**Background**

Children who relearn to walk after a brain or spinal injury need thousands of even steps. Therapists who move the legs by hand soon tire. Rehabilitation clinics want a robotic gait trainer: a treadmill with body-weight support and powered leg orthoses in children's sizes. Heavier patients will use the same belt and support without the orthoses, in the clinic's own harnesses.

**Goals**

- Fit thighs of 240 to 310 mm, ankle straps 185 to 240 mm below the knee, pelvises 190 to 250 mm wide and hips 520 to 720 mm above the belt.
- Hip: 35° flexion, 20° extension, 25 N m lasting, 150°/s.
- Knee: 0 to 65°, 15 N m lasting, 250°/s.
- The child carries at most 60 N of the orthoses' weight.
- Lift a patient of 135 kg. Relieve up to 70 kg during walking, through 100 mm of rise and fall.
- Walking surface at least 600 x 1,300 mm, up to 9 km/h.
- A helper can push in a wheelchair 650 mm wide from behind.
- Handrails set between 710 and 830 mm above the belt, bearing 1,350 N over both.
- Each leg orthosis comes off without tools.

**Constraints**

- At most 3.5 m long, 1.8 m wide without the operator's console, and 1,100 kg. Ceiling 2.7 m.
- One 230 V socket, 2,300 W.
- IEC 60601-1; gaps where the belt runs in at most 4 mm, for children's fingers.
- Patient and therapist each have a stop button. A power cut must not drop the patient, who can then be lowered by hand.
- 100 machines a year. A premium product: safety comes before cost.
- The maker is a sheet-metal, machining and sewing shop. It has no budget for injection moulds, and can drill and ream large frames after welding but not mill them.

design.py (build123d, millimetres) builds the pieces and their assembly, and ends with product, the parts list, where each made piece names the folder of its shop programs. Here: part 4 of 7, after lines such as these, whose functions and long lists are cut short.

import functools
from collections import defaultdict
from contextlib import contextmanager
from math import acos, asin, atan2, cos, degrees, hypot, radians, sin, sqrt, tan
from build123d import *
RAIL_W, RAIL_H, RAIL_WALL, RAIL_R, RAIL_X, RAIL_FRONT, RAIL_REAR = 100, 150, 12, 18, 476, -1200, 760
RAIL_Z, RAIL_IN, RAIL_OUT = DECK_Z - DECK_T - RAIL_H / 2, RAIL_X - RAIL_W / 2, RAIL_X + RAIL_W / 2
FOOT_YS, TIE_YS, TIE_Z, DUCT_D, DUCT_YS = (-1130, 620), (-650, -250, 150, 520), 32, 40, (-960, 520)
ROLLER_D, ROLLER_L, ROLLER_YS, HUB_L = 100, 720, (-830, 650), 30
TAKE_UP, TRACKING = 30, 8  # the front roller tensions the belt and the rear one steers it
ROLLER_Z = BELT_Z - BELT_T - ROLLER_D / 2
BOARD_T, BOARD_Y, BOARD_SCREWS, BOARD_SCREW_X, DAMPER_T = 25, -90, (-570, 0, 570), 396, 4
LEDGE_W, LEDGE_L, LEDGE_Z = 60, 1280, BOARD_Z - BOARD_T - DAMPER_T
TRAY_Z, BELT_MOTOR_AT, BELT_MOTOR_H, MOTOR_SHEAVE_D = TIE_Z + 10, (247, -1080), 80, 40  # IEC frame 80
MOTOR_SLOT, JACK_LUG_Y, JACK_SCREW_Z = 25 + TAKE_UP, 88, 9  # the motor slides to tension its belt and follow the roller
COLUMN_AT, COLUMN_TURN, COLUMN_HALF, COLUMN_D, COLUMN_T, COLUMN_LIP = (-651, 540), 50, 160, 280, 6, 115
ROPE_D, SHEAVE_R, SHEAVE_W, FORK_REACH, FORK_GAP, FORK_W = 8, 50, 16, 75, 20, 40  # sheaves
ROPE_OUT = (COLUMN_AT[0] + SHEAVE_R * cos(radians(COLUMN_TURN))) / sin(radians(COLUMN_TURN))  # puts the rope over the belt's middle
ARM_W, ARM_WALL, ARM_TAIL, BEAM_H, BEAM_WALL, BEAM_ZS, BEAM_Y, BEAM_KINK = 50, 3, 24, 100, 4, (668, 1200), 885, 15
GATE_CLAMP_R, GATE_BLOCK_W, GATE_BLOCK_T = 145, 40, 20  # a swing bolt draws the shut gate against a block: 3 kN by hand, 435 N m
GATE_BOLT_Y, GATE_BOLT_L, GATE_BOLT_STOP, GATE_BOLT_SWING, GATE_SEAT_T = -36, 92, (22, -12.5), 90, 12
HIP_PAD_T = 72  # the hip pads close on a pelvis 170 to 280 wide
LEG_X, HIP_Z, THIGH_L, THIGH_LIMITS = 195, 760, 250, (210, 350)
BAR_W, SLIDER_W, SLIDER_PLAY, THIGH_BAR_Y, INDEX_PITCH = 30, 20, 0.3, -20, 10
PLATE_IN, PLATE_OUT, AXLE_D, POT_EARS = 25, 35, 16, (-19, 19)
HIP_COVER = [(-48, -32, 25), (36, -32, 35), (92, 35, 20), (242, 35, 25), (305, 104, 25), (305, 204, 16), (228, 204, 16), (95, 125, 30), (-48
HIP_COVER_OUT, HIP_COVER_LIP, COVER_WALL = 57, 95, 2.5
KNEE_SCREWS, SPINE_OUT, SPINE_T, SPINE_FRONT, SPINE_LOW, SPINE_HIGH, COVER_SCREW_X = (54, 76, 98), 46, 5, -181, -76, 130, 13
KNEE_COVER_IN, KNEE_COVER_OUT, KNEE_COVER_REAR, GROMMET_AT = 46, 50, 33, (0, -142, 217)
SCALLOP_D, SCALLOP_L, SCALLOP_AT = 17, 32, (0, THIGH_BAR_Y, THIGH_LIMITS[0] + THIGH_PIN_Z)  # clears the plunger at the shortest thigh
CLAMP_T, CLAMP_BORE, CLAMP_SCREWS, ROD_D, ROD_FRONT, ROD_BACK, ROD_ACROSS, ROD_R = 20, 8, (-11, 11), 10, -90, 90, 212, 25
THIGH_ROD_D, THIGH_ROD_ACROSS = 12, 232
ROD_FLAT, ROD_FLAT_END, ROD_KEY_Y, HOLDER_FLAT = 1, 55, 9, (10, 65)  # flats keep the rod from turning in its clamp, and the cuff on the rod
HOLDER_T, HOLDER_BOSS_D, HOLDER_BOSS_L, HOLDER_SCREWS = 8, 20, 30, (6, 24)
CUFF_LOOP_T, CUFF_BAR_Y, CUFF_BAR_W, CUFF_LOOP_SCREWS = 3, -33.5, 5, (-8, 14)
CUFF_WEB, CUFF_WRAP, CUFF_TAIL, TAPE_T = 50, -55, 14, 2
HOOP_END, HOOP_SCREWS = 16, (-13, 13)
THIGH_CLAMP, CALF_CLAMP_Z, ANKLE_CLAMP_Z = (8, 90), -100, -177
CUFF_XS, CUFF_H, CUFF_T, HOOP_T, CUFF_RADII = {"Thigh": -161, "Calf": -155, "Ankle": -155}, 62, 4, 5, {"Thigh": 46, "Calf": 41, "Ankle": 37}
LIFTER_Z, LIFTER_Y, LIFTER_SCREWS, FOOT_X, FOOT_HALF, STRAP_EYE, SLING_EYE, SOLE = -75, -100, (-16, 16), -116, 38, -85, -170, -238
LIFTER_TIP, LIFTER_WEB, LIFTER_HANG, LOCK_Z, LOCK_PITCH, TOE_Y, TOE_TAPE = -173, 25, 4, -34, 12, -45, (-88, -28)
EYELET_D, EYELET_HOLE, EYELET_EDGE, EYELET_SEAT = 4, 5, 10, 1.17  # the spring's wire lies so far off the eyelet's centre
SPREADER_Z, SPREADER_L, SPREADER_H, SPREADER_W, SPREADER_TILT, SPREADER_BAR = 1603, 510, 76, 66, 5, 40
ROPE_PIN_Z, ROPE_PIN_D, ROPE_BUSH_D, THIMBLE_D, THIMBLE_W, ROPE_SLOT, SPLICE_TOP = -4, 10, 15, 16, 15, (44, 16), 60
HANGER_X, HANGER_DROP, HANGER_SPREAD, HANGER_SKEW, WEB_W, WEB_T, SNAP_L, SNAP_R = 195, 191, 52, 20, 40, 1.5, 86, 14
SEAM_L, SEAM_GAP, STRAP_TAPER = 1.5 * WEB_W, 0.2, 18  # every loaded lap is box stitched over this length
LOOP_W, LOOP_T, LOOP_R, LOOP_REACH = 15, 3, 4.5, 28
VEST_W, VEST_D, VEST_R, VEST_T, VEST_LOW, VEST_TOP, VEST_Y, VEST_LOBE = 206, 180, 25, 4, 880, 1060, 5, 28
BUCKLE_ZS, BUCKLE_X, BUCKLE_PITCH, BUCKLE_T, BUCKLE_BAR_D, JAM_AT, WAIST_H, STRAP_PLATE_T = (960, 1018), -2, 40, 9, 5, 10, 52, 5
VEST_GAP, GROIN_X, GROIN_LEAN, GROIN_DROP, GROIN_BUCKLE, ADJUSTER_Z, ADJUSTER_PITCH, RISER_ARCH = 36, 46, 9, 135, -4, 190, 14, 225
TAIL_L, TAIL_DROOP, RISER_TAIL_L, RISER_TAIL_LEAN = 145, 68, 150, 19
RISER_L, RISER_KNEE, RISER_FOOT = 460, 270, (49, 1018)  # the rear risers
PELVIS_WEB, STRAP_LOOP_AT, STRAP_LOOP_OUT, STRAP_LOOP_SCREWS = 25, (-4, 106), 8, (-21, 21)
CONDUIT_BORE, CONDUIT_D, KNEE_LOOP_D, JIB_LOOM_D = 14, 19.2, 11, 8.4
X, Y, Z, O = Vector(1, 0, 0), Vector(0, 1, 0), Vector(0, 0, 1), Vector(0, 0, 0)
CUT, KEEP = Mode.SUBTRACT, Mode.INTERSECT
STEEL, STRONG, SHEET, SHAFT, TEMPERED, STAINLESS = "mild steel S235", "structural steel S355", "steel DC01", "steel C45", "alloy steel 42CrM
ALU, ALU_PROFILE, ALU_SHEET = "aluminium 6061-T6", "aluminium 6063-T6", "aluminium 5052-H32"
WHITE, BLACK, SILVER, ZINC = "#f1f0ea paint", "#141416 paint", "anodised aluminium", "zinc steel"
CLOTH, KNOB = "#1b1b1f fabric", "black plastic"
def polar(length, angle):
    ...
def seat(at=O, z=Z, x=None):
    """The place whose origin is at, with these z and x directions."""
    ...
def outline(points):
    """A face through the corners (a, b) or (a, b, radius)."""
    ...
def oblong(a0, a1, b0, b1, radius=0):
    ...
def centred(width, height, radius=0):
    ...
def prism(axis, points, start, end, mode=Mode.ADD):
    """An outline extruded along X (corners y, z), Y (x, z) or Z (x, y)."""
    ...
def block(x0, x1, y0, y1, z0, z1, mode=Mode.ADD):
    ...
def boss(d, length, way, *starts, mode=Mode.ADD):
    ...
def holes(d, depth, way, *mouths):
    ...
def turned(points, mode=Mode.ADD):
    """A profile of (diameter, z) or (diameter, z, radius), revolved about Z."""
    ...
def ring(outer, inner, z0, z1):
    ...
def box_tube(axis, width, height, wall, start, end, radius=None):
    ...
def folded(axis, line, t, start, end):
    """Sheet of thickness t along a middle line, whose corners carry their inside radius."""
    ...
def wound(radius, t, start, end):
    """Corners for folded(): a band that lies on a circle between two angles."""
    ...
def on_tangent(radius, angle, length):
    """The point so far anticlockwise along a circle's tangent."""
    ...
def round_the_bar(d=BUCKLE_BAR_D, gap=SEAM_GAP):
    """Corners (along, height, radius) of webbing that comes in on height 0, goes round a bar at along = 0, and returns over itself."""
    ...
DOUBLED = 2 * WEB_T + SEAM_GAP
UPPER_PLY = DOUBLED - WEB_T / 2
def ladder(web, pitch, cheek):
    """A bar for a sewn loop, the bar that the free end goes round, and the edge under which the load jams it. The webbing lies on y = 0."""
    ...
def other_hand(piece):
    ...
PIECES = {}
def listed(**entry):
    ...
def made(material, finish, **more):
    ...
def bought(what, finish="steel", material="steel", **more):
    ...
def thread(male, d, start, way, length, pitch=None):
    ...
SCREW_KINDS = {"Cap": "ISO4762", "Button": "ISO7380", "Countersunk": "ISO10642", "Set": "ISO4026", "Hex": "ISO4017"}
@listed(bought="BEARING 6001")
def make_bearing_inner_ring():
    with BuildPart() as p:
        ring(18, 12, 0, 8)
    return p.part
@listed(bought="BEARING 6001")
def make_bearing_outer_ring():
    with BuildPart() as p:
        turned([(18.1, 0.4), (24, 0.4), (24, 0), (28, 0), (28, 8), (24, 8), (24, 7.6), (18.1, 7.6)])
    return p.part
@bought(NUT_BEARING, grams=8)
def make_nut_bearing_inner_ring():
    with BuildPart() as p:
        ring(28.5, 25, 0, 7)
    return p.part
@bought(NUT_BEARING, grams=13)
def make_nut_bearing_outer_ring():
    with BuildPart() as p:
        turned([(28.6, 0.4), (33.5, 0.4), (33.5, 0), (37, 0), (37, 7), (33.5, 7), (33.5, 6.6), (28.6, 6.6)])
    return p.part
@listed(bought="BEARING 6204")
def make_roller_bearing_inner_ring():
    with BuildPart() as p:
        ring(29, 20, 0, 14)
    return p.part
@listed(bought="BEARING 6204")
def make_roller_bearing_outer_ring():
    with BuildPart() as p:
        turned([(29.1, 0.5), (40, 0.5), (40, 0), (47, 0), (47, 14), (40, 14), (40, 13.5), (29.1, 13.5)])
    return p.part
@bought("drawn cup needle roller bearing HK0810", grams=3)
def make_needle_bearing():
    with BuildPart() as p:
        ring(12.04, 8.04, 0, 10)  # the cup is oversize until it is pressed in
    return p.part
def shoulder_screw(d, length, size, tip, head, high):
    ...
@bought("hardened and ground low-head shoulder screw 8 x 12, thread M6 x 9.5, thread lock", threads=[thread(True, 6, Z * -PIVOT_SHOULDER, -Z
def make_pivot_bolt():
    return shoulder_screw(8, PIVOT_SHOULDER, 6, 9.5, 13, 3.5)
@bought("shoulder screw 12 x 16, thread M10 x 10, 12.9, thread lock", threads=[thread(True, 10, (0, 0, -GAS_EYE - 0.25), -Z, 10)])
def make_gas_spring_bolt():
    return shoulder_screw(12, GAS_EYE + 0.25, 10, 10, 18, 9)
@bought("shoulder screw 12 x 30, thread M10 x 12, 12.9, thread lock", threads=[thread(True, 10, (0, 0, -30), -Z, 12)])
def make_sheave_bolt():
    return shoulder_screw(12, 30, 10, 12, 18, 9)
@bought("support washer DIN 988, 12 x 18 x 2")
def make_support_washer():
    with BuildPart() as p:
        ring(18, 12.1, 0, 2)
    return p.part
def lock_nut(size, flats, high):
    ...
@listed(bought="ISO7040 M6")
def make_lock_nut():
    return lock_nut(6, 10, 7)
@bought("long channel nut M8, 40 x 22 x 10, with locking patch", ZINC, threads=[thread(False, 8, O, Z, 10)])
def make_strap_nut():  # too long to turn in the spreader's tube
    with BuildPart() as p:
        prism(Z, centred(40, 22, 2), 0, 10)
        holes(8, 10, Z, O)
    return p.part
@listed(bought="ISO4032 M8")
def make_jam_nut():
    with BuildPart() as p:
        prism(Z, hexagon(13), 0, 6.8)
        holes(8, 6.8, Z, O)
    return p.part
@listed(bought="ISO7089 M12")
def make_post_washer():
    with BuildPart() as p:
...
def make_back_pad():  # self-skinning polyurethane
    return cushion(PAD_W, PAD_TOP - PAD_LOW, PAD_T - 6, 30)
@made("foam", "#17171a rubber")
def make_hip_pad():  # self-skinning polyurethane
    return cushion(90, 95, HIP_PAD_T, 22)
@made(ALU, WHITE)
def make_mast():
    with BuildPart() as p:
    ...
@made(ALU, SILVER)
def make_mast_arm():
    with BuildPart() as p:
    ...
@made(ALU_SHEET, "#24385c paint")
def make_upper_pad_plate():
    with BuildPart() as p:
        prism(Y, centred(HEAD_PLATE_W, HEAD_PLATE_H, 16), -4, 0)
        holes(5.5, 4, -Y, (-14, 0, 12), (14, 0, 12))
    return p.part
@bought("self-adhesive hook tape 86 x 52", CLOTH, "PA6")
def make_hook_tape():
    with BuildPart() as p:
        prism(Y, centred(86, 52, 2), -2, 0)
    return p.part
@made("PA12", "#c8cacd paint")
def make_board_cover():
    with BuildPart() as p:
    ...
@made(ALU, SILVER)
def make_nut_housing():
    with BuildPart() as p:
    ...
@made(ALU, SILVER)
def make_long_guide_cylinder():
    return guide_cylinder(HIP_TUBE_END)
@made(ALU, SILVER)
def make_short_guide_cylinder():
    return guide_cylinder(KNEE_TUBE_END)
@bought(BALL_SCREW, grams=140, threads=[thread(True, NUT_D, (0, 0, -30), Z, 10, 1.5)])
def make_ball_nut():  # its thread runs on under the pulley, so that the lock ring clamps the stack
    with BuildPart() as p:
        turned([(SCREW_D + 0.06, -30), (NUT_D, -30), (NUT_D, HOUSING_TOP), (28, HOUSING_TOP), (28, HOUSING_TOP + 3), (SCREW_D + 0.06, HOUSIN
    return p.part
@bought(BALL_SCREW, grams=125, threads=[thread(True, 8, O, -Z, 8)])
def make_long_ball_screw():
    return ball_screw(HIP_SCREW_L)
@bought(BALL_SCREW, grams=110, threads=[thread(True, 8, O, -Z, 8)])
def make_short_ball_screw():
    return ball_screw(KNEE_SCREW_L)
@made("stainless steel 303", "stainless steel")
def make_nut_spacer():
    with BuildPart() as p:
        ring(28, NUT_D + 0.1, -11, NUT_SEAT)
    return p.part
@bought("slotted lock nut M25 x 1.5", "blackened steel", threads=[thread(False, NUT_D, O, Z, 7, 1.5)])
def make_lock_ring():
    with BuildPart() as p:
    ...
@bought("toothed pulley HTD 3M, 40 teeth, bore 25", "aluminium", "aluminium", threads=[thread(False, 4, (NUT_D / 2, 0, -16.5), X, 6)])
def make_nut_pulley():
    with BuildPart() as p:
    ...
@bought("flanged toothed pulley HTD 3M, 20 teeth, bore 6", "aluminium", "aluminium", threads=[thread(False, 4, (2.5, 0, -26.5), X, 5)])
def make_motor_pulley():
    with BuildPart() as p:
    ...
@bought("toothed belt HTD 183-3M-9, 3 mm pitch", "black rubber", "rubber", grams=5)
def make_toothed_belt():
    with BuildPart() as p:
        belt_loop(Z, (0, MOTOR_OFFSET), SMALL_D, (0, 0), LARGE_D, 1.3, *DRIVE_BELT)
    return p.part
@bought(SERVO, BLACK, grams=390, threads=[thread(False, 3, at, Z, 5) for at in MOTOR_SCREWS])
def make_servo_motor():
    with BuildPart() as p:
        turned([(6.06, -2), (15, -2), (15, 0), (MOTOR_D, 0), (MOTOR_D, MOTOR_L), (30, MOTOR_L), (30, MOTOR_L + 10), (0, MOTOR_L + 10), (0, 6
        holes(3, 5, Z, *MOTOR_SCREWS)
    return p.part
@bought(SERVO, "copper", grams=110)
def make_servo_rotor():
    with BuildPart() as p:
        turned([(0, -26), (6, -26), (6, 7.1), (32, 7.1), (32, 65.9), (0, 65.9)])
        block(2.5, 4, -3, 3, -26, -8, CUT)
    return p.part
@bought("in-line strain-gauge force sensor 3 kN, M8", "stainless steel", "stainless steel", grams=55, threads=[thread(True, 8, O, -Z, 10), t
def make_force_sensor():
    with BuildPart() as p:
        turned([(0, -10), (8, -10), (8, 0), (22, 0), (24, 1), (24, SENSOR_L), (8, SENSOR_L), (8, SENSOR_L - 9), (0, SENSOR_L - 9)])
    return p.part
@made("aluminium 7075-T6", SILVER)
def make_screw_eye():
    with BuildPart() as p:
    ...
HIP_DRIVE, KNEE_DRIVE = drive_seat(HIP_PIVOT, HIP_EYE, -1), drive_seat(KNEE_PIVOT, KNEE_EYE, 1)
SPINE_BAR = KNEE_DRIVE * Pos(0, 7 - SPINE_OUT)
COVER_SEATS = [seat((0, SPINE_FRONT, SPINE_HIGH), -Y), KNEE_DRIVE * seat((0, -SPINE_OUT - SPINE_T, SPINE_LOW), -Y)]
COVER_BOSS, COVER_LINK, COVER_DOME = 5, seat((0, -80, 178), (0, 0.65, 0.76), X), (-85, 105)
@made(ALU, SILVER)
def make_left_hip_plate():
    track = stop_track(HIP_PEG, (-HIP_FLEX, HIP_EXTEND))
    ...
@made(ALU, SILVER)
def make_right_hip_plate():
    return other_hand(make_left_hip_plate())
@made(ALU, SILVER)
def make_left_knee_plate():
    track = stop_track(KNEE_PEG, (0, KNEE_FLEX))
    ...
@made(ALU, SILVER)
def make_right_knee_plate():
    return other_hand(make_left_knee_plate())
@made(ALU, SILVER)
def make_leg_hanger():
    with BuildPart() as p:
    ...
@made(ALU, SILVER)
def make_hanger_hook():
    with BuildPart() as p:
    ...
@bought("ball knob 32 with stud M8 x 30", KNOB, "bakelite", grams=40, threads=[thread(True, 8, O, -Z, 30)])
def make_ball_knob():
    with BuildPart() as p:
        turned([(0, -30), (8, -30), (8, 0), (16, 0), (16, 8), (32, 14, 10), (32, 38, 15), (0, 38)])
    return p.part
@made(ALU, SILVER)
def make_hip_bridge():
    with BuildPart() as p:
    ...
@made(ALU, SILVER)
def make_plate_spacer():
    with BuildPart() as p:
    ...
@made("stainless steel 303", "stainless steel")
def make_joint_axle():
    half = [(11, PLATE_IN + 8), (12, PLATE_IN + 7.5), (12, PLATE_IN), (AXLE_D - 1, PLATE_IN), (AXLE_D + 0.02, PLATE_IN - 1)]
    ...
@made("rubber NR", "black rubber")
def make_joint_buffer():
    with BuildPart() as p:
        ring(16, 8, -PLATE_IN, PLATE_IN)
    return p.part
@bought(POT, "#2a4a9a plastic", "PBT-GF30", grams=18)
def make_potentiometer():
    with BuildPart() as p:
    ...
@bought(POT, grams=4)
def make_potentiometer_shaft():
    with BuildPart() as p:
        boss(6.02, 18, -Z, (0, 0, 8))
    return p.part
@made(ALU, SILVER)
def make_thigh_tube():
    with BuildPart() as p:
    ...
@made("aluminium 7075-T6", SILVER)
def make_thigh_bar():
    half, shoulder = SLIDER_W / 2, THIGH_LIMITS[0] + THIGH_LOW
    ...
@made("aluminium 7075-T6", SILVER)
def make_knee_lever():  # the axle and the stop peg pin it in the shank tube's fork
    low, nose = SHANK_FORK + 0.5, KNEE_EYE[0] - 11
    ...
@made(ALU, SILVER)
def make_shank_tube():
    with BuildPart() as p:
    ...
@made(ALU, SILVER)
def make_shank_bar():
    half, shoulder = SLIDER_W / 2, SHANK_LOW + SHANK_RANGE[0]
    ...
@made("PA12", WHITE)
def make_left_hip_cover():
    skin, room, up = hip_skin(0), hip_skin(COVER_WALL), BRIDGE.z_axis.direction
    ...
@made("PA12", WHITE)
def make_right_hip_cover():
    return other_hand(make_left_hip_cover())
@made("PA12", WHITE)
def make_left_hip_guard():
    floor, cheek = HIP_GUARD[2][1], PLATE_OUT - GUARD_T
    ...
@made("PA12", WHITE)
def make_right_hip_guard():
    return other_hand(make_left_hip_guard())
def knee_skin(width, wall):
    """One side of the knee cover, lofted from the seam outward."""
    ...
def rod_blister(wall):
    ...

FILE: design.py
@functools.cache
def knee_shell(outer):
    width = KNEE_COVER_OUT if outer else KNEE_COVER_IN
    blisters = [rod_blister(wall) for wall in (0, COVER_WALL)]
    with BuildPart() as room:
        add(knee_skin(width, COVER_WALL))
        if outer:
            add(blisters[1])
            holes(SCALLOP_D + 2 * COVER_WALL, SCALLOP_L + COVER_WALL, X, SCALLOP_AT)  # a full wall under the scallop
        block(-5, 70, KNEE_COVER_REAR - COVER_WALL, 90, -70, 240, CUT)
        for spot in (*COVER_SEATS, COVER_LINK):
            holes(17, 14, spot.z_axis.direction, spot.position + X * COVER_SCREW_X)
        holes(26, 10, Z, Vector(GROMMET_AT) - Z * 3)
    with BuildPart() as p:
        add(knee_skin(width, 0))
        if outer:
            add(blisters[0])
        block(-5, 70, KNEE_COVER_REAR, 90, -70, 240, CUT)
        add(room.part, mode=CUT)
        prism(Z, oblong(-17, 17, -38, 2, 3), 100, 200, CUT)  # thigh
        block(-17, 17, -58, 40, -70, 18, CUT)  # shank and lever
        holes(17, 20, Z, Vector(GROMMET_AT) - Z * 10)
        holes(23, 10, Z, GROMMET_AT)
        for spot in (*COVER_SEATS, COVER_LINK):
            way, at = spot.z_axis.direction, spot.position + X * COVER_SCREW_X
            holes(5.5, 15, way, at - way)
            holes(13, 15, way, at + way * COVER_BOSS)
        if outer:
            holes(13, 20, X, (50, *THIGH_CLAMP))
            holes(SCALLOP_D, SCALLOP_L, X, SCALLOP_AT)
            holes(THIGH_ROD_D + 3, 10, Y, (PLATE_OUT + CLAMP_BORE, KNEE_COVER_REAR - 5, THIGH_CLAMP[1]))
        else:  # vents beside the motor
            with BuildSketch(Plane.YZ.offset(30)):
                for k, length in enumerate((20, 32, 36, 32, 20)):
                    with Locations(Vector(-122, 160) + polar(8 * (k - 2), 115)):
                        SlotOverall(length, 3.5, rotation=25)
            extrude(amount=20, mode=CUT)
            with Locations(seat((KNEE_COVER_IN, *COVER_DOME), X)):  # a low round boss below them
                Cone(14, 8, 3)
    return p.part


@made("PA12", WHITE)
def make_left_outer_knee_cover():
    return knee_shell(True)


@made("PA12", WHITE)
def make_left_inner_knee_cover():
    return other_hand(knee_shell(False))


@made("PA12", WHITE)
def make_right_outer_knee_cover():
    return other_hand(knee_shell(True))


@made("PA12", WHITE)
def make_right_inner_knee_cover():
    return knee_shell(False)


@made(ALU_SHEET, SILVER)
def make_cover_spine():
    low, way = (KNEE_DRIVE * Pos(0, -SPINE_OUT - SPINE_T / 2, SPINE_LOW - 7)).position, KNEE_DRIVE.z_axis.direction
    knee = low + way * ((SPINE_FRONT + SPINE_T / 2 - low.Y) / way.Y)
    with BuildPart() as p:
        folded(X, [(low.Y, low.Z), (knee.Y, knee.Z, 6), (knee.Y, SPINE_HIGH + 8)], SPINE_T, -19, 19)
        for spot in COVER_SEATS:
            holes(5, SPINE_T, -spot.z_axis.direction, *[spot.position + X * x for x in (-COVER_SCREW_X, COVER_SCREW_X)])
        holes(5.5, 12, -KNEE_DRIVE.y_axis.direction, SPINE_BAR.position)
    return p.part


@made(ALU, SILVER)
def make_cover_link():  # ties the halves together behind the grommet
    with BuildPart() as p:
        block(-20, 20, -7.5, 7.5, -SPINE_T, 0)
        holes(5, SPINE_T, -Z, X * -COVER_SCREW_X, X * COVER_SCREW_X)
    return p.part


@bought("split strain-relief grommet 17 x 11", "black rubber", "rubber")
def make_knee_grommet():
    with BuildPart() as p:
        turned([(KNEE_LOOP_D, -5), (22, -5), (22, -3), (17, -3), (17, 0), (22, 0), (22, 5, 2), (KNEE_LOOP_D, 5)])
    return p.part


@bought("washer 5.3 x 12 x 1", "chrome")
def make_cover_washer():
    with BuildPart() as p:
        ring(12, 5.3, 0, 1)
    return p.part


# ================================================================ cuffs and foot lifters
def rod_key(d):
    return (0, ROD_KEY_Y, d / 2 - ROD_FLAT + 1.55)


def rod_clamp(d):
    with BuildPart() as p:
        prism(X, centred(30, 34, 3), 0, CLAMP_T)
        holes(d + 0.1, 30, Y, (CLAMP_BORE, -15, 0))
        holes(6, 10, -X, (CLAMP_T, 0, 0))
        holes(2.98, CLAMP_T, X, rod_key(d))
        holes(5.5, CLAMP_T, X, *[(0, 0, z) for z in CLAMP_SCREWS])
        holes(9, 4.5, -X, *[(CLAMP_T, 0, z) for z in CLAMP_SCREWS])
    return p.part


@made(ALU, SILVER)
def make_rod_clamp():
    return rod_clamp(ROD_D)


@made(ALU, SILVER)
def make_thigh_rod_clamp():
    return rod_clamp(THIGH_ROD_D)


def cuff_rod(d, across):
    """Hardened and tempered to 36 HRC. The cuff's flat ends short of the tip, so that slack set screws still keep the holder on."""
    flat = d / 2 - ROD_FLAT
    with BuildPart() as p:
        with BuildLine():
            FilletPolyline((0, ROD_FRONT), (0, ROD_BACK), (-across, ROD_BACK), radius=ROD_R)
        with BuildSketch(Plane.XZ.offset(-ROD_FRONT)):
            Circle(d / 2)
        sweep()
        block(-d, d, ROD_FRONT, ROD_FLAT_END, flat, d, CUT)
        block(*[x - across for x in HOLDER_FLAT], ROD_BACK - d, ROD_BACK + d, flat, d, CUT)
        holes(10, d, Z, (0, ROD_FLAT_END, flat), *[(x - across, ROD_BACK, flat) for x in HOLDER_FLAT])
    return p.part


@made(TEMPERED, "chrome")
def make_cuff_rod():
    return cuff_rod(ROD_D, ROD_ACROSS)


@made(TEMPERED, "chrome")
def make_thigh_cuff_rod():
    return cuff_rod(THIGH_ROD_D, THIGH_ROD_ACROSS)


@made("silicone", "#a8321e rubber")
def make_setting_ring():
    with BuildPart() as p:
        ring(15, ROD_D - 0.4, 0, 5)
    return p.part


@made(STRONG, BLACK)
def make_cuff_holder():  # slim at the rod, so that the thigh's and the calf's pass behind the bent knee
    side = [(-22, -20, 8), (20, -20, 10), (50, -9, 20), (ROD_BACK - 6, -9, 0)]
    with BuildPart() as p:
        prism(X, side + [(y, -z, r) for y, z, r in side[::-1]], -HOLDER_T, 0)
        holes(HOLDER_BOSS_D, HOLDER_T, -X, (0, ROD_BACK, 0))
        holes(4, HOLDER_T, -X, *[Y * y for y in CUFF_LOOP_SCREWS])
    return p.part


def holder_boss(rod):
    """A long reamed seat with two set screws, which the cuff's force cannot rock."""
    with BuildPart() as p:
        ring(HOLDER_BOSS_D, rod + 0.1, 0, HOLDER_BOSS_L)
        holes(5, HOLDER_BOSS_D / 2, X, *[Z * z for z in HOLDER_SCREWS])
    return p.part


@made(STRONG, BLACK)
def make_holder_boss():
    return holder_boss(ROD_D)


@made(STRONG, BLACK)
def make_thigh_holder_boss():
    return holder_boss(THIGH_ROD_D)


@made(STAINLESS, "stainless steel")
def make_cuff_loop():  # the cuff's strap is drawn tight through it
    front, back, half = CUFF_BAR_Y - CUFF_BAR_W / 2, CUFF_BAR_Y + CUFF_BAR_W / 2, CUFF_WEB / 2 + 1
    side = [(front, -half - 6, 4), (back + 12, -half - 6, 4), (back + 12, -14, 4), (24, -9, 8)]
    with BuildPart() as p:
        prism(X, side + [(y, -z, r) for y, z, r in side[::-1]], -CUFF_LOOP_T, 0)
        prism(X, oblong(back, back + 6, -half, half, 2), -CUFF_LOOP_T, 0, CUT)
        holes(4.5, CUFF_LOOP_T, -X, *[Y * y for y in CUFF_LOOP_SCREWS])
    return p.part


@made(STAINLESS, "stainless steel")
def make_cuff_strap_plate():  # clamps the strap's fixed end to the hoop
    with BuildPart() as p:
        prism(Y, centred(HOOP_END - 2, 40, 3), 0, 2)
        holes(4.5, 2, Y, *[Z * z for z in HOOP_SCREWS])
    return p.part


def cuff_hoop(radius):
    mid = radius + HOOP_T / 2
    with BuildPart() as p:
        folded(Z, [(-mid, -18), (-mid, mid, radius), (HOOP_END, mid)], HOOP_T, -20, 20)
        holes(4, HOOP_T, Y, *[(HOOP_END / 2, radius, z) for z in HOOP_SCREWS])
    return p.part


CUFF_BAR_D = 6  # the strap's turn round the loop's bar


def toward_the_loop(radius):
    """The angle at which the strap leaves the limb, and its straight length from there to the loop's bar."""
    bar, out = Vector(-radius - HOOP_T - HOLDER_T - CUFF_LOOP_T / 2, CUFF_BAR_Y), radius + WEB_T + CUFF_BAR_D / 2
    return degrees(atan2(bar.Y, bar.X) + acos(out / bar.length)), sqrt(bar.length ** 2 - out ** 2)


def cuff_band(radius):
    """The padded liner. It opens beside the loop, with the strap that it is sewn to."""
    leave, radii = toward_the_loop(radius)[0], (radius - CUFF_T, radius)
    with BuildPart() as p:
        with BuildSketch():
            with BuildLine():
                for r in radii:
                    CenterArc(O, r, leave, 180 - leave)
                for angle, length in ((180, 20), (leave, -18)):
                    Polyline(polar(radii[0], angle), *[on_tangent(r, angle, length) for r in radii], polar(radius, angle))
            make_face()
        extrude(amount=CUFF_H / 2, both=True)
    return p.part


def cuff_strap(radius):
    """Velour-faced webbing: from the hoop round the limb, through the loop, and back onto its own hook tape."""
    leave, reach = toward_the_loop(radius)
    heel, outer = Vector(HOOP_END + 2, radius + HOOP_T + WEB_T / 2), radius + WEB_T + TAPE_T
    meet = degrees(atan2(heel.Y, heel.X) - acos((radius + WEB_T / 2) / heel.length))
    turn = [(*on_tangent(radius + height, leave, along - reach), r) for along, height, r in round_the_bar(CUFF_BAR_D, TAPE_T)]
    tail = on_tangent(outer + WEB_T / 2, CUFF_WRAP, 8)
    with BuildPart() as p:
        folded(Z, [(0, heel.Y), (heel.X, heel.Y, 3), *wound(radius, WEB_T, meet, leave), *turn, *wound(outer, WEB_T, leave, CUFF_WRAP), (*tail, 10), (radius + CUFF_TAIL, tail[1])],
               WEB_T, -CUFF_WEB / 2, CUFF_WEB / 2)
        holes(4.5, WEB_T, Y, *[(HOOP_END / 2, radius + HOOP_T, z) for z in HOOP_SCREWS])
    return p.part


def cuff_tape(radius):
    """35 cm2 or more, good for 280 N in shear; the strap's return carries 60 N at the hip's rated torque."""
    (leave, reach), mid = toward_the_loop(radius), radius + WEB_T + TAPE_T / 2
    with BuildPart() as p:
        folded(Z, [on_tangent(mid, leave, 11 - reach), *wound(radius + WEB_T, TAPE_T, leave, CUFF_WRAP), on_tangent(mid, CUFF_WRAP, 1)], TAPE_T, -CUFF_WEB / 2, CUFF_WEB / 2)
    return p.part


@made(STRONG, BLACK)
def make_thigh_hoop():
    return cuff_hoop(CUFF_RADII["Thigh"])


@made(STRONG, BLACK)
def make_calf_hoop():
    return cuff_hoop(CUFF_RADII["Calf"])


@made(STRONG, BLACK)
def make_ankle_hoop():
    return cuff_hoop(CUFF_RADII["Ankle"])


@made("fabric", CLOTH)
def make_thigh_cuff():
    return cuff_band(CUFF_RADII["Thigh"])


@made("fabric", CLOTH)
def make_calf_cuff():
    return cuff_band(CUFF_RADII["Calf"])


@made("fabric", CLOTH)
def make_ankle_cuff():
    return cuff_band(CUFF_RADII["Ankle"])


@made("fabric", CLOTH)
def make_thigh_cuff_strap():
    return cuff_strap(CUFF_RADII["Thigh"])


@made("fabric", CLOTH)
def make_calf_cuff_strap():
    return cuff_strap(CUFF_RADII["Calf"])


@made("fabric", CLOTH)
def make_ankle_cuff_strap():
    return cuff_strap(CUFF_RADII["Ankle"])


@bought("sew-on hook tape 50 x 82", CLOTH, "fabric")
def make_thigh_hook_tape():
    return cuff_tape(CUFF_RADII["Thigh"])


@bought("sew-on hook tape 50 x 75", CLOTH, "fabric")
def make_calf_hook_tape():
    return cuff_tape(CUFF_RADII["Calf"])


@bought("sew-on hook tape 50 x 70", CLOTH, "fabric")
def make_ankle_hook_tape():
    return cuff_tape(CUFF_RADII["Ankle"])


@made(ALU, SILVER)
def make_lifter_arm():
    root = -BAR_W / 2
    with BuildPart() as p:
        prism(X, [(root, -22), (root, 22), (root - 6, 22), (root - 6, 7, 5.2), (LIFTER_Y - 9, 7, 2), (LIFTER_Y - 9, -7), (root - 6, -7, 5.2), (root - 6, -22)], -BAR_W / 2, BAR_W / 2)
        holes(4.5, 6, -Y, *[(0, root, z) for z in LIFTER_SCREWS])
        holes(4, 14, Z, (-6, LIFTER_Y, -7), (6, LIFTER_Y, -7))
    return p.part


@made(TEMPERED, "chrome")
def make_lifter_bar():
    with BuildPart() as p:
        block(LIFTER_TIP - 5, BAR_W / 2, -7.5, 7.5, -6, 0)
        holes(4, 6, -Z, X * LIFTER_TIP)
        holes(4.5, 6, -Z, (-6, 0), (6, 0))
    return p.part


BAR_EDGE = 10  # the middle of webbing that hangs beside the lifter bar


@made("fabric", CLOTH)
def make_lifter_loop():  # sewn shut round the ladder lock's upper bar with a lap of 42, and slid onto the lifter bar
    outer, low = BAR_EDGE + WEB_T + SEAM_GAP, LOCK_Z + LOCK_PITCH - (BUCKLE_BAR_D + WEB_T) / 2
    r = (BAR_EDGE + outer - WEB_T) / 2
    with BuildPart() as p:
        folded(X, [(BAR_EDGE, -12), (BAR_EDGE, WEB_T / 2, WEB_T), (-BAR_EDGE, WEB_T / 2, WEB_T), (-BAR_EDGE, low, r), (outer, low, r), (outer, UPPER_PLY, DOUBLED), (-outer, UPPER_PLY, DOUBLED), (-outer, -12)],
               WEB_T, -LIFTER_WEB / 2, LIFTER_WEB / 2)
    return p.part


@made("fabric", CLOTH)
def make_lifter_strap():  # its tail is pulled through the ladder lock to tension the spring
    turn = [(-height, LOCK_Z - along, r) for along, height, r in round_the_bar()]
    with BuildPart() as p:
        folded(X, [(-WEB_T / 2, STRAP_EYE - EYELET_EDGE), *turn, (-UPPER_PLY, STRAP_EYE + 8)], WEB_T, -LIFTER_WEB / 2, LIFTER_WEB / 2)
        holes(EYELET_HOLE, WEB_T, -Y, Z * STRAP_EYE)
    return p.part


@bought("eyelet 4 x 9 with washer", "blackened steel", "brass", set=True)
def make_eyelet():
    half = [(EYELET_HOLE, WEB_T / 2), (9, WEB_T / 2), (9, WEB_T / 2 + 0.5), (EYELET_D, WEB_T / 2 + 0.5)]
    with BuildPart() as p:
        turned(half + [(d, -z) for d, z in half[::-1]])
    return p.part


@bought("ladder lock for 25 mm webbing", KNOB, "acetal (POM)")
def make_ladder_lock():
    with BuildPart() as p:
        ladder(LIFTER_WEB, LOCK_PITCH, 3.5)
    return p.part


@bought("stainless extension spring 1.4 x 14 x 70 with gated hooks, 0.5 N/mm", "blackened steel", "stainless steel", grams=18)
def make_lifter_spring():
    length = STRAP_EYE - SLING_EYE - 2 * EYELET_SEAT
    with BuildPart() as p:
        ring(14, 11.2, 10 - length, -10)
        with Locations(seat((0, 0, -6.5), X), seat((0, 0, 6.5 - length), Y)):
            Torus(6.5, 0.7)
    return p.part


@made("fabric", CLOTH)
def make_forefoot_sling():
    with BuildPart() as p:
        folded(Y, [(-FOOT_HALF, SLING_EYE + EYELET_EDGE), (-FOOT_HALF, SOLE, 14), (FOOT_HALF, SOLE, 14), (FOOT_HALF, SLING_EYE + EYELET_EDGE)], WEB_T, -22, 22)
        holes(EYELET_HOLE, 2 * FOOT_HALF + 4, X, (-FOOT_HALF - 2, 0, SLING_EYE))
    return p.part


@made("fabric", CLOTH)
def make_heel_strap():
    edge = FOOT_HALF + WEB_T
    with BuildPart() as p:
        folded(Z, [(-edge, -20), (-edge, 135, 32), (edge, 135, 32), (edge, -20)], WEB_T, SOLE + 5, SOLE + 25)
    return p.part


@made("fabric", CLOTH)
def make_instep_strap():  # elastic
    edge = FOOT_HALF - WEB_T
    with BuildPart() as p:
        folded(Y, [(-edge, SOLE + 16), (-edge, SOLE + 60, 22), (edge, SOLE + 60, 22), (edge, SOLE + 16)], WEB_T, -LIFTER_WEB / 2, LIFTER_WEB / 2)
    return p.part


@made("fabric", CLOTH)
def make_toe_strap():  # velour-faced: it goes over the lifter bar and closes on its own hook tape
    ply = (TAPE_T + WEB_T) / 2
    over = [(-ply, -22, 5), (-BAR_EDGE, -8, 5), (-BAR_EDGE, WEB_T / 2, WEB_T)]
    with BuildPart() as p:
        folded(X, [(-ply, TOE_TAPE[0] - 4), *over, *[(-y, z, r) for y, z, r in over[::-1]], (ply, -105, 20), (TOE_Y, SOLE + 40, 20), (TOE_Y, SOLE - WEB_T, 10), (LIFTER_HANG + 20, SOLE - WEB_T)],
               WEB_T, -LIFTER_WEB / 2, LIFTER_WEB / 2)
    return p.part


@bought("sew-on hook tape 25 x 60", CLOTH, "fabric")
def make_toe_hook_tape():
    with BuildPart() as p:
        block(-LIFTER_WEB / 2, LIFTER_WEB / 2, -TAPE_T / 2, TAPE_T / 2, *TOE_TAPE)
    return p.part


@made("leather", "#2a2a2e leather")
def make_toe_cap():
    front, low = TOE_Y - WEB_T, SOLE - 2 * WEB_T
    with BuildPart() as p:
        folded(X, [(front, SOLE + 32), (front, low, 10 + WEB_T), (LIFTER_HANG + 22, low)], WEB_T, -FOOT_HALF, FOOT_HALF)
        for side in (1, -1):
            prism(Y, [(side * FOOT_HALF, SOLE + 12), (side * FOOT_HALF, SOLE + 32), (side * LIFTER_WEB / 2, SOLE + 32)], front - 1, front + 1, CUT)
    return p.part


# ================================================================ spreader and harness
SPREADER_FOAM = [(-SPREADER_BAR / 2, 1 - SPREADER_H / 2), (-SPREADER_BAR / 2, 15), (SPREADER_BAR / 2, 15), (SPREADER_BAR / 2, 1 - SPREADER_H / 2),
                 (SPREADER_W / 2 - 1, 1 - SPREADER_H / 2, 11), (SPREADER_W / 2 - 1, SPREADER_H / 2 - 1, 11), (1 - SPREADER_W / 2, SPREADER_H / 2 - 1, 11), (1 - SPREADER_W / 2, 1 - SPREADER_H / 2, 11)]
SPREADER_UNDER = 15 - SPREADER_BAR


@made(STRONG, BLACK)
def make_spreader_bar():
    with BuildPart() as p:
        box_tube(X, SPREADER_BAR, SPREADER_BAR, 4, 5 - SPREADER_L / 2, SPREADER_L / 2 - 5)
        prism(Z, centred(*ROPE_SLOT, ROPE_SLOT[1] / 2), 0, SPREADER_BAR, CUT)
        holes(ROPE_BUSH_D, SPREADER_BAR, Y, (0, -SPREADER_BAR / 2, ROPE_PIN_Z - SPREADER_UNDER - SPREADER_BAR / 2))
        holes(8.5, 4, Z, *[(x, 0, -SPREADER_BAR / 2) for x in (-HANGER_X, HANGER_X)])
    return p.part


@made("foam", "#17171a rubber")
def make_spreader_foam():  # one on each side of the rope's eye
    with BuildPart() as p:
        prism(X, SPREADER_FOAM, 14, SPREADER_L / 2 - 1)
    return p.part


COVER_SEAM = 18  # the seams of the top panel, off the middle


@made("leather", "#262a35 leather")
def make_spreader_cover():  # vinyl leathercloth; the two sides are sewn together underneath, round the straps
    y, z = SPREADER_W / 2 - 0.5, SPREADER_H / 2 - 0.5
    with BuildPart() as p:
        folded(X, [(0, -z), (y, -z, 11), (y, z, 11), (COVER_SEAM, z)], 1, 1 - SPREADER_L / 2, SPREADER_L / 2 - 1)
        for x in (-HANGER_X, HANGER_X):
            prism(Z, oblong(x - 24, x + 24, -18, 18, 3), -z - 1, -z + 1, CUT)
    return p.part


@made("leather", "#262a35 leather")
def make_spreader_top():
    with BuildPart() as p:
        prism(Z, centred(SPREADER_L - 2, 2 * COVER_SEAM), -1, 0)
        holes(20, 1, -Z, O)
    return p.part


@made("leather", "#262a35 leather")
def make_spreader_end():
    with BuildPart() as p:
        prism(X, centred(SPREADER_W, SPREADER_H, 12), -0.5, 0.5)
    return p.part


EYE_R, EYE_THROAT = (THIMBLE_D + ROPE_D) / 2, SPREADER_H / 2 - ROPE_PIN_Z


@bought("spliced eye of the hoist rope: 8 mm polyester double braid, 16 kN", "#ecdcd4 fabric", "fabric")
def make_rope_eye():  # its tail is buried 400 deep in the rope and lock stitched
    lean = degrees(asin(EYE_R / EYE_THROAT))
    with BuildPart() as p:
        with BuildSketch(Plane.XZ.rotated((0, 0, 180 - lean))):
            with Locations((EYE_R, 0)):
                Circle(ROPE_D / 2)
        revolve(axis=Axis.Z, revolution_arc=180 + 2 * lean)
        for angle in (lean, 180 - lean):
            leg = Y * EYE_THROAT - polar(EYE_R, angle)
            boss(ROPE_D, leg.length, leg.normalized(), polar(EYE_R, angle))
        boss(ROPE_D + 1.5, SPLICE_TOP - EYE_THROAT + 4, Y, Y * (EYE_THROAT - 4))
    return p.part


@bought("solid round thimble for 8 mm rope, bore 10", "stainless steel", "stainless steel")
def make_rope_thimble():
    with BuildPart() as p:
        ring(2 * EYE_R - 1, ROPE_PIN_D + 0.1, -THIMBLE_W / 2, THIMBLE_W / 2)
        Torus(EYE_R + 0.2, ROPE_D / 2 + 0.2, mode=CUT)
    return p.part


@bought("hardened bush DIN 179 A 10 x 15 x 12")
def make_rope_pin_bush():  # two of them centre the thimble
    with BuildPart() as p:
        ring(ROPE_BUSH_D + 0.02, ROPE_PIN_D + 0.03, -12, 0)
    return p.part


@bought("shoulder screw 10 x 40, thread M8 x 12, 12.9", threads=[thread(True, 8, Z * -SPREADER_BAR, -Z, 12)])
def make_rope_pin():
    return shoulder_screw(ROPE_PIN_D, SPREADER_BAR, 8, 12, 16, 7)


@listed(bought="ISO7040 M8")
def make_terminal_nut():
    return lock_nut(8, 13, 9.2)


@made(STAINLESS, "stainless steel")
def make_strap_plate():
    with BuildPart() as p:
        prism(Z, centred(WEB_W, 18, 3), -STRAP_PLATE_T, 0)
        holes(8.5, STRAP_PLATE_T, -Z, O)
    return p.part


def strap_tip(root, eye):
    """The end of a strap that runs from root toward a snap hook's eye: z along it, y square to the webbing."""
    way = (eye - root).normalized()
    return seat(eye - way * LOOP_REACH, way)


def strap_leg(root, eye):
    """Full-width webbing from past the bend at root to its tip, which tapers beyond the seam. Gives the (y, z) where it starts."""
    tip, start = strap_tip(root, eye), root + Vector(0, eye.Y - root.Y, eye.Z - root.Z).normalized() * 8
    corners = [(tip.inverse() * Pos(start + X * x)).position for x in (-WEB_W / 2, WEB_W / 2)]
    edge = [(WEB_W / 2, -STRAP_TAPER), (LOOP_W / 2 + 1, 0)]
    extrude(tip * (Plane.XZ * outline([(at.X, at.Z) for at in corners] + edge + [(-x, z) for x, z in edge[::-1]])), WEB_T / 2, both=True)
    return start.Y, start.Z


def hanger_leg(face):
    """The bend and the hook's eye of the hanger strap's front (-1) or rear (1) leg."""
    return Vector(0, face * 13, -WEB_T / 2), Vector(-HANGER_SKEW, face * HANGER_SPREAD, -HANGER_DROP)


@made("fabric", CLOTH)
def make_hanger_strap():
    with BuildPart() as p:
        ends, bends = [strap_leg(*hanger_leg(face)) for face in (-1, 1)], [hanger_leg(face)[0] for face in (-1, 1)]
        folded(X, [ends[0], *[(at.Y, at.Z, 3) for at in bends], ends[1]], WEB_T, -WEB_W / 2, WEB_W / 2)
        holes(8.5, WEB_T, -Z, O)
    return p.part


@made("fabric", CLOTH)
def make_hook_loop():  # uncut sling tape, sewn to both faces of a strap: its two legs have 90 mm2, the strap 60
    ply, wide = (WEB_T + LOOP_T) / 2, LOOP_R + LOOP_T / 2
    leg = [(ply, -STRAP_TAPER - SEAM_L, 0), (ply, 1, 3), (wide, 11, 3), (wide, LOOP_REACH - 5.1, LOOP_R)]
    with BuildPart() as p:
        folded(X, leg + [(-y, z, r) for y, z, r in leg[::-1]], LOOP_T, -LOOP_W / 2, LOOP_W / 2)
    return p.part

def box_stitch(width, length):
    """The thread that shows on the face."""
    with BuildPart() as p:
        with BuildSketch():
            Rectangle(width, length)
            Rectangle(width - 1.6, length - 1.6, mode=CUT)
            for side in (1, -1):
                Rectangle(0.8, hypot(width - 1, length - 1), rotation=side * degrees(atan2(width - 1, length - 1)))
        extrude(amount=0.4)
    return p.part


@bought("bonded polyester thread Tex 135, 6 m", "#3a3a40 fabric", "fabric")
def make_loop_seam():
    return box_stitch(LOOP_W - 3, SEAM_L)


@bought("bonded polyester thread Tex 135, 3 m", "#3a3a40 fabric", "fabric")
def make_chest_seam():
    return box_stitch(30, WEB_W - 8)


@bought("screw-gate snap hook 8 x 95, 5 kN", "chrome", grams=85)
def make_snap_hook():
    with BuildPart() as p:
        path = (Plane.XZ * outline(oblong(-SNAP_R, SNAP_R, SNAP_R - SNAP_L, SNAP_R, SNAP_R))).outer_wire()
        with BuildSketch(Plane(path @ 0, z_dir=path % 0)):
            Circle(4)
        sweep(path=path)
        boss(11, 22, Z, (SNAP_R, 0, 3 - SNAP_L / 2))
    return p.part


ROPE_AT = (COLUMN * Pos(SHEAVE_R, ROPE_OUT)).position
ROPE_PIN = ROPE_AT + Z * (SPREADER_Z + ROPE_PIN_Z)
SPREADER = Pos(ROPE_PIN) * Rot(0, -SPREADER_TILT, 0) * Pos(Z * -ROPE_PIN_Z)
FRONT = -VEST_D / 2


def hanger_seat(side):
    return SPREADER * seat((side * HANGER_X, 0, SPREADER_UNDER), Z, X * side)


def strap_line(side):
    """The place of the webbing that leads from the riser down the vest's front and under the thigh."""
    return Pos(side * GROIN_X, VEST_Y, VEST_LOW) * Rot(0, side * GROIN_LEAN, 0)


def riser_leg(side, face):
    """A riser's place, and in it the bend where it leaves the vest, and its snap hook's lower and upper eye."""
    tip = hanger_seat(side) * strap_tip(*hanger_leg(face * side))
    eye, wire = (tip * Pos(Z * LOOP_REACH)).position, (tip * Pos(Z * (LOOP_REACH - SNAP_R))).position
    top = Vector(eye.X, wire.Y, eye.Z)
    if face < 0:
        place, root = strap_line(side), Vector(0, FRONT - WEB_T / 2, RISER_ARCH + 5)
    else:
        place, root = seat(top, (top - (side * RISER_FOOT[0], top.Y, RISER_FOOT[1])).normalized()), Vector(0, VEST_Y - FRONT + WEB_T / 2 - top.Y, -RISER_KNEE)
    top = (place.inverse() * Pos(top)).position
    top += Y * (SNAP_R * (root - top).normalized().Y)
    return place, root, top + (root - top).normalized() * (SNAP_L - 2 * SNAP_R), top


def front_riser(side):
    """One length of webbing from the hook through the adjuster. The two are cut alike, and drawn through to unlike lengths."""
    (_, root, eye, _), longest = riser_leg(side, -1), riser_leg(1, -1)[2]
    turn, out = [(FRONT - height, ADJUSTER_Z + along, r) for along, height, r in round_the_bar()], FRONT - UPPER_PLY - 9 - WEB_T
    with BuildPart() as p:
        folded(X, [strap_leg(root, eye), (root.Y, root.Z, 20), *turn, (FRONT - UPPER_PLY, RISER_ARCH, 4.5), (out, RISER_ARCH, 4.5), (out, RISER_ARCH - 10)], WEB_T, -WEB_W / 2, WEB_W / 2)
        tail = droop(RISER_TAIL_L + (longest - root).length - (eye - root).length, RISER_TAIL_LEAN)
        prism(Y, [(-side * at.Y, RISER_ARCH - 10 - at.X) for at in tail], out - WEB_T / 2, out + WEB_T / 2)
    return p.part


def droop(length, angle):
    """The outline of a loose tail that comes along x and falls away toward -y."""
    knee = Y * (-WEB_W / 2)
    tip = knee + polar(length, -angle)
    return [knee, tip, tip + polar(WEB_W, 90 - angle), Vector(WEB_W * tan(radians(angle / 2)), WEB_W / 2), -knee]


@made("fabric", CLOTH)
def make_left_front_riser():
    return front_riser(1)


@made("fabric", CLOTH)
def make_right_front_riser():
    return front_riser(-1)


@made("fabric", CLOTH)
def make_rear_riser():  # sewn down the vest's back, under the chest straps
    _, root, eye, _ = riser_leg(1, 1)
    with BuildPart() as p:
        folded(X, [strap_leg(root, eye), (root.Y, root.Z, 60), (root.Y, -RISER_L)], WEB_T, -WEB_W / 2, WEB_W / 2)
    return p.part


@made("fabric", CLOTH)
def make_front_strap():  # sewn down the vest, with the adjuster in its upper loop and the groin buckle in its lower
    top, low = ADJUSTER_Z - ADJUSTER_PITCH, GROIN_BUCKLE + BUCKLE_PITCH
    upper, lower = ([(FRONT - height, bar + way * along, r) for along, height, r in round_the_bar()] + [(FRONT - UPPER_PLY, (top + low - way) / 2)] for bar, way in ((top, -1), (low, 1)))
    with BuildPart() as p:
        folded(X, upper[::-1] + lower, WEB_T, -WEB_W / 2, WEB_W / 2)
    return p.part


def round_the_body(t, front=0, side=0, back=0, nose=VEST_R):
    """Corners of a band whose inside lies so far outside the vest, from the right of its front round the back."""
    x, near, far = VEST_W / 2 + side + t / 2, FRONT - front - t / 2, back + t / 2 - FRONT
    return [(-x, near, nose + side), (-x, far, VEST_R + side), (x, far, VEST_R + side), (x, near, nose + side)]


def open_at_the_front(corners):
    return [(-VEST_GAP / 2, corners[0][1]), *corners, (VEST_GAP / 2, corners[0][1])]


@made("fabric", CLOTH)
def make_harness_vest():  # its lobes pad the adjusters
    lobe = [(VEST_GAP / 2, 0, 0), (42, VEST_LOBE, 20), (VEST_W / 2 - VEST_R - 2, VEST_LOBE, 14), (VEST_W / 2 - VEST_R - 2, 0, 0)]
    with BuildPart() as p:
        folded(Z, open_at_the_front(round_the_body(VEST_T, -VEST_T, -VEST_T, -VEST_T)), VEST_T, VEST_LOW, VEST_TOP)
        for side in (1, -1):
            prism(Y, [(side * x, VEST_TOP + z, r) for x, z, r in lobe], FRONT, FRONT + VEST_T)
    return p.part


CHEST_Y, CHEST_R, WAIST_Y = FRONT - DOUBLED, 16, FRONT - BUCKLE_T - 3


@made("fabric", "#2a2a30 fabric")
def make_chest_strap():  # one length: sewn round the buckle's fixed bar, round the body, and threaded through its ladder
    body, step, out = round_the_body(WEB_T, DOUBLED, 0, WEB_T, CHEST_R), WEB_T + SEAM_GAP, WAIST_Y - 6
    sewn, threaded = ([(bar + way * along, CHEST_Y - height, r) for along, height, r in round_the_bar()] for bar, way in ((BUCKLE_X - BUCKLE_PITCH, -1), (BUCKLE_X, 1)))
    lap = [(body[0][0] - step, CHEST_Y + CHEST_R + 5), (body[0][0] - step, CHEST_Y - UPPER_PLY, CHEST_R + step)]
    knee, edge = BUCKLE_X + JAM_AT + 18, droop(4, TAIL_DROOP)
    start = (edge[1] + edge[2]) / 2
    with BuildPart() as tail:
        folded(Z, [(0, 0), (6, 0, 30), (TAIL_L - WEB_W, -15)], WEB_T, -WEB_W / 2, WEB_W / 2)
    with BuildPart() as p:
        folded(Z, [*lap, *sewn[::-1], *body, *threaded, (knee - 11, CHEST_Y - UPPER_PLY, 2), (knee - 5, out, 2), (knee, out)], WEB_T, -WEB_W / 2, WEB_W / 2)
        prism(Y, [(knee + at.X, at.Y) for at in edge], out - WEB_T / 2, out + WEB_T / 2)
        add(Pos(knee + start.X, out, start.Y) * Rot(0, TAIL_DROOP, 0) * tail.part)
    return p.part


@made("fabric", "#101013 fabric")
def make_waist_band():  # it covers the groin buckles
    with BuildPart() as p:
        folded(Z, open_at_the_front(round_the_body(3, BUCKLE_T, 0, WEB_T)), 3, 0, WAIST_H)
    return p.part


@made("fabric", "#101013 fabric")
def make_waist_flap():  # loop velour: sewn to one end of the waist band, it closes on the hook tape of the other
    with BuildPart() as p:
        folded(Z, [(-68, -1.5), (-28, -1.5, 20), (-8, -3.5, 20), (68, -3.5)], 3, 0, WAIST_H)
    return p.part


@bought("sew-on hook tape 50 x 46", CLOTH, "fabric")
def make_waist_hook_tape():
    with BuildPart() as p:
        block(20, 66, -2, 0, 1, WAIST_H - 1)
    return p.part


@made("fabric", "#2a2e34 fabric")
def make_hip_wing():  # spacer mesh between the hip and its pad
    top, hip = VEST_W / 2 - 1.5 * VEST_T, LEG_X - PLATE_OUT - HIP_PAD_T - VEST_T / 2
    with BuildPart() as p:
        folded(Y, [(top, 25), (top, -3, 10), (hip, -25, 10), (hip, -115)], VEST_T, -50, 50)
        prism(X, oblong(-50, 50, -115, 60, 30), 0, VEST_W, KEEP)
    return p.part


@made("fabric", "#2a2e34 fabric")
def make_groin_wing():  # spacer mesh
    with BuildPart() as p:
        prism(Y, [(32, 20), (76, 20), (76, -4, 3), (106, -16, 16), (100, -58, 20), (58, -84, 10), (32, -84)], -VEST_T / 2, VEST_T / 2)
    return p.part


@bought("heavy-duty side-release buckle for 40 mm webbing, 2 kN", KNOB, "acetal (POM)", grams=22)
def make_buckle():
    middle, half = -BUCKLE_PITCH / 2, WEB_W / 2 + 3.5
    with BuildPart() as p:
        ladder(WEB_W, BUCKLE_PITCH, 3)
        prism(Z, oblong(6 - BUCKLE_PITCH, -6, -BUCKLE_T, 0, 2), -half, half)
        for z in (-half, half):
            prism(Y, oblong(middle - 9, middle + 9, z - 6, z + 6, 4), -BUCKLE_T, 0, CUT)
    return p.part


@bought("steel strap adjuster for 40 mm webbing, 5 kN", "chrome")
def make_strap_adjuster():
    with BuildPart() as p:
        ladder(WEB_W, ADJUSTER_PITCH, 3.5)
    return p.part


GROIN_Y = VEST_D / 2 - VEST_T - WEB_T / 2


@made("fabric", "#2a2a30 fabric")
def make_groin_strap():  # one length: sewn to the vest's back, under the thigh, and threaded through the buckle's ladder
    turn = [(FRONT - height, GROIN_BUCKLE - along, r) for along, height, r in round_the_bar()]
    with BuildPart() as p:
        folded(X, [(GROIN_Y, SEAM_L + 4), (GROIN_Y, -GROIN_DROP, 50), (FRONT - WEB_T / 2, -GROIN_DROP, 50), *turn, (FRONT - UPPER_PLY, GROIN_BUCKLE - TAIL_L)], WEB_T, -WEB_W / 2, WEB_W / 2)
    return p.part


@made("fabric", CLOTH)
def make_groin_pad():
    rear, front, low = GROIN_Y - (WEB_T + VEST_T) / 2, FRONT + VEST_T / 2, (WEB_T + VEST_T) / 2 - GROIN_DROP
    with BuildPart() as p:
        folded(X, [(front, -70), (front, low, 50 - VEST_T), (rear, low, 50 - VEST_T), (rear, -40)], VEST_T, -WEB_W / 2, WEB_W / 2)
    return p.part


@bought("stainless footman loop for 25 mm webbing", "stainless steel", "stainless steel")
def make_strap_loop():
    with BuildPart() as p:
        boss(4, 2 * 16.5, X, (-16.5, 0, STRAP_LOOP_OUT))
        for side in (1, -1):
            prism(Z, oblong(*sorted((side * 13, side * 26)), -5, 5, 3), 0, 2)
            block(*sorted((side * 13, side * 16.5)), -2, 2, 0, STRAP_LOOP_OUT)
        holes(4.5, 2, Z, *[X * x for x in STRAP_LOOP_SCREWS])
    return p.part


@bought("sew-on side-release clip for 25 mm webbing", KNOB, "acetal (POM)", grams=10)
def make_pelvis_clip():
    with BuildPart() as p:
        prism(Z, centred(32, 38, 4), 0, 8)
        block(-PELVIS_WEB / 2, PELVIS_WEB / 2, -19, 19, 3, 3 + WEB_T, CUT)
    return p.part


@made("fabric", CLOTH)
def make_pelvis_strap():  # draws the harness to the hip drive; its tail hangs over the cover
    near, bar, r = VEST_W / 2 + 3 + 1.5 * WEB_T, LEG_X - PLATE_OUT - STRAP_LOOP_OUT, 2 + WEB_T / 2
    low, top, far = HIP_Z + STRAP_LOOP_AT[1] - r, HIP_Z + HIP_COVER[-1][1] + WEB_T, LEG_X + HIP_COVER_OUT
    with BuildPart() as p:
        folded(Y, [(near, BUCKLE_ZS[0] + 15), (near, BUCKLE_ZS[0] - 26, 10), (bar - r, low + 14, 10), (bar - r, low, 2), (bar + r, low, 2), (bar + r, top, 4), (far + 6, top, 20), (far + 30, top - 115)], WEB_T, -PELVIS_WEB / 2, PELVIS_WEB / 2)
    return p.part


# ================================================================ putting it together
PLACES, BODIES, STEPS = defaultdict(list), defaultdict(list, frame=[]), [[]]
JOINS, JOINTS, STOPS, LOOPS, COUPLES, DRIVES, SPRINGS, SLINGS, CABLES, HARNESSES = ([] for _ in range(10))
FITTED = {}  # what later work refers to: name, then copy and bench

class Bench:
    """A frame on one body, in which pieces are put. With side = -1, places given for the left side are mirrored."""

    def __init__(self, frame=Location(), body="frame", side=1):
        self.frame, self.body, self.side = frame, body, side

    def point(self, at=O):
        at = Vector(at)
        return (self.frame * Pos(self.side * at.X, at.Y, at.Z)).position

    def way(self, way):
        return self.point(way) - self.point()

    def approach(self, way, travel):
        return {"path": [self.way(move) for move in way]} if isinstance(way, list) else {"from": self.way(way), "travel": travel}

    def on(self, place=Location(), body=None):
        frame = seat(self.point(place.position), self.way(place.z_axis.direction), self.way(place.x_axis.direction) * self.side)
        return Bench(frame, body or self.body, self.side)

    def put(self, piece, at=O, z=Z, x=None, way=None, travel=60, body=None, also=False, tag=None, in_place=None, **joins):
        """One copy, which comes from way (with the step before, if also), and its joins."""
        place = seat(self.point(at), self.way(z), self.way(x) if x is not None else self.way(seat(O, z).x_axis.direction) * self.side)
        PLACES[piece].append(place)
        copy = f"{piece}-{len(PLACES[piece])}"
        BODIES[body or self.body].append(copy)
        if also:
            STEPS[-1][-1]["put"].append(copy)
        else:
            STEPS[-1].append({"put": [copy], **({"in_place": in_place} if in_place else {} if way is None else self.approach(way, travel))})
        JOINS.extend([copy, other, kind] for kind, others in joins.items() for other in ([others] if isinstance(others, str) else others))
        if tag:
            FITTED[tag] = copy, Bench(place, body or self.body)
        return copy

    def several(self, piece, places, z=Z, way=None, **more):
        return [self.put(piece, at, z, way=z if way is None else way, also=k > 0, **more) for k, at in enumerate(places)]

    def screws(self, kind, size, length, out, *places, **more):
        piece = f"{kind} screw M{size}x{length}"
        PIECES[piece] = {"bought": f"{SCREW_KINDS[kind]} M{size}x{length}", "finish": "stainless steel"}
        return self.several(piece, places, out, **{"travel": length + 2, **more})

    def bearing(self, kind, at, z, way, inner_body, outer_body, housing=(), shaft=()):
        outer = self.put(f"{kind} outer ring", at, z, way=way, body=outer_body, press=housing)
        return self.put(f"{kind} inner ring", at, z, body=inner_body, also=True, press=shaft), outer

    @contextmanager
    def group(self, name, way, travel=60):
        """Pieces that are built aside, and then come in together."""
        STEPS.append([])
        yield
        steps = STEPS.pop()
        STEPS[-1] += [{"group": name, "steps": steps}, {"put": ["@" + name], **self.approach(way, travel)}]

    def joint(self, name, kind, moves, at, axis, limits=None, **more):
        JOINTS.append({"name": name, "type": kind, "on": self.body, "moves": moves, "at": self.point(at), "axis": self.way(axis), **({"range": limits} if limits else {}), **more})


def stop(joint, at, *between):
    STOPS.append({"joint": joint, "at": at, "between": list(between)})


SIDES = {1: "left", -1: "right"}
FLOOR, TOWER = Bench(), Bench(COLUMN)
RAMP = FLOOR.on(RAMP_SEAT)
GATE_BOLT = Bench(HINGE * Rot(0, 0, SHUT) * Pos(GATE_CLAMP_R, GATE_BOLT_Y, BEAM_ZS[0] + GATE_BOLT_Z))


def build_frame():
    b = FLOOR
    rails = [b.put("Right frame tube", (-RAIL_X, 0, RAIL_Z))]
    inner = b.several("Cross tie", [(0, y, TIE_Z) for y in TIE_YS], way=X, weld=rails[0])
    inner += [b.put("Motor tray", Z * TRAY_Z, way=X, weld=rails[0]), RAMP.put("Ramp bar", way=X, weld=rails[0])]
    b.put("Tension lug", (BELT_MOTOR_AT[0], BELT_MOTOR_AT[1] + JACK_LUG_Y, TRAY_Z), way=Z, weld="Motor tray-1")
    rails.append(b.put("Left frame tube", (RAIL_X, 0, RAIL_Z), way=X, weld=inner))
    for side, rail in zip((-1, 1), rails):
        b.put("Frame cap", (side * RAIL_X, RAIL_REAR, RAIL_Z), way=Y, weld=rail)
        b.put("Deck ledge", (side * BOARD_SCREW_X, BOARD_Y, LEDGE_Z), way=Z, weld=rail)
        b.put("Roller bracket", (side * (RAIL_IN - 10), ROLLER_YS[0] - TAKE_UP, ROLLER_Z), x=-X, way=Z, travel=100, weld=rail)
        b.put("Roller bracket", (side * (RAIL_IN - 10), ROLLER_YS[1] + TRACKING, ROLLER_Z), way=Z, travel=100, weld=rail)
    sole = TOWER.put("Outrigger sole", Z * FOOT_LOW, way=Y, weld=rails[0])
    walls = [TOWER.put(piece, (x, 0, FOOT_LOW), way=Y, weld=[sole, rails[0]]) for piece, x in (("Outrigger front", 5 - COLUMN_HALF), ("Outrigger rear", COLUMN_HALF - 5))]
    walls.append(TOWER.put("Outrigger end", (0, COLUMN_D, FOOT_LOW), way=Y, weld=[sole, *walls]))
    TOWER.put("Outrigger top", Z * FOOT_TOP, way=Z, weld=walls)
    b.several("Levelling foot", [(x, y) for x in (-RAIL_X, RAIL_X) for y in FOOT_YS] + [TOWER.point(FOOT_STUD)], way=-Z)


def build_roller(name, y, way):
    b = FLOOR.on(Pos(0, y, ROLLER_Z), name)
    with b.group(name, way, 100):
        tube = b.put("Roller tube", z=X)
        hubs = [b.put("Roller hub", X * (side * ROLLER_L / 2), X * side, way=X * side, weld=tube) for side in (1, -1)]
        axle = b.put("Roller axle", z=X, x=Y, way=X, travel=850, body="frame")
        for side, hub in zip((1, -1), hubs):
            b.bearing("Roller bearing", X * (side * (ROLLER_L / 2 + HUB_L - 14)), X * side, X * side, "frame", name, hub, axle)
    FLOOR.joint(name, "hinge", name, b.point(), -X)
    return tube, hubs[0]
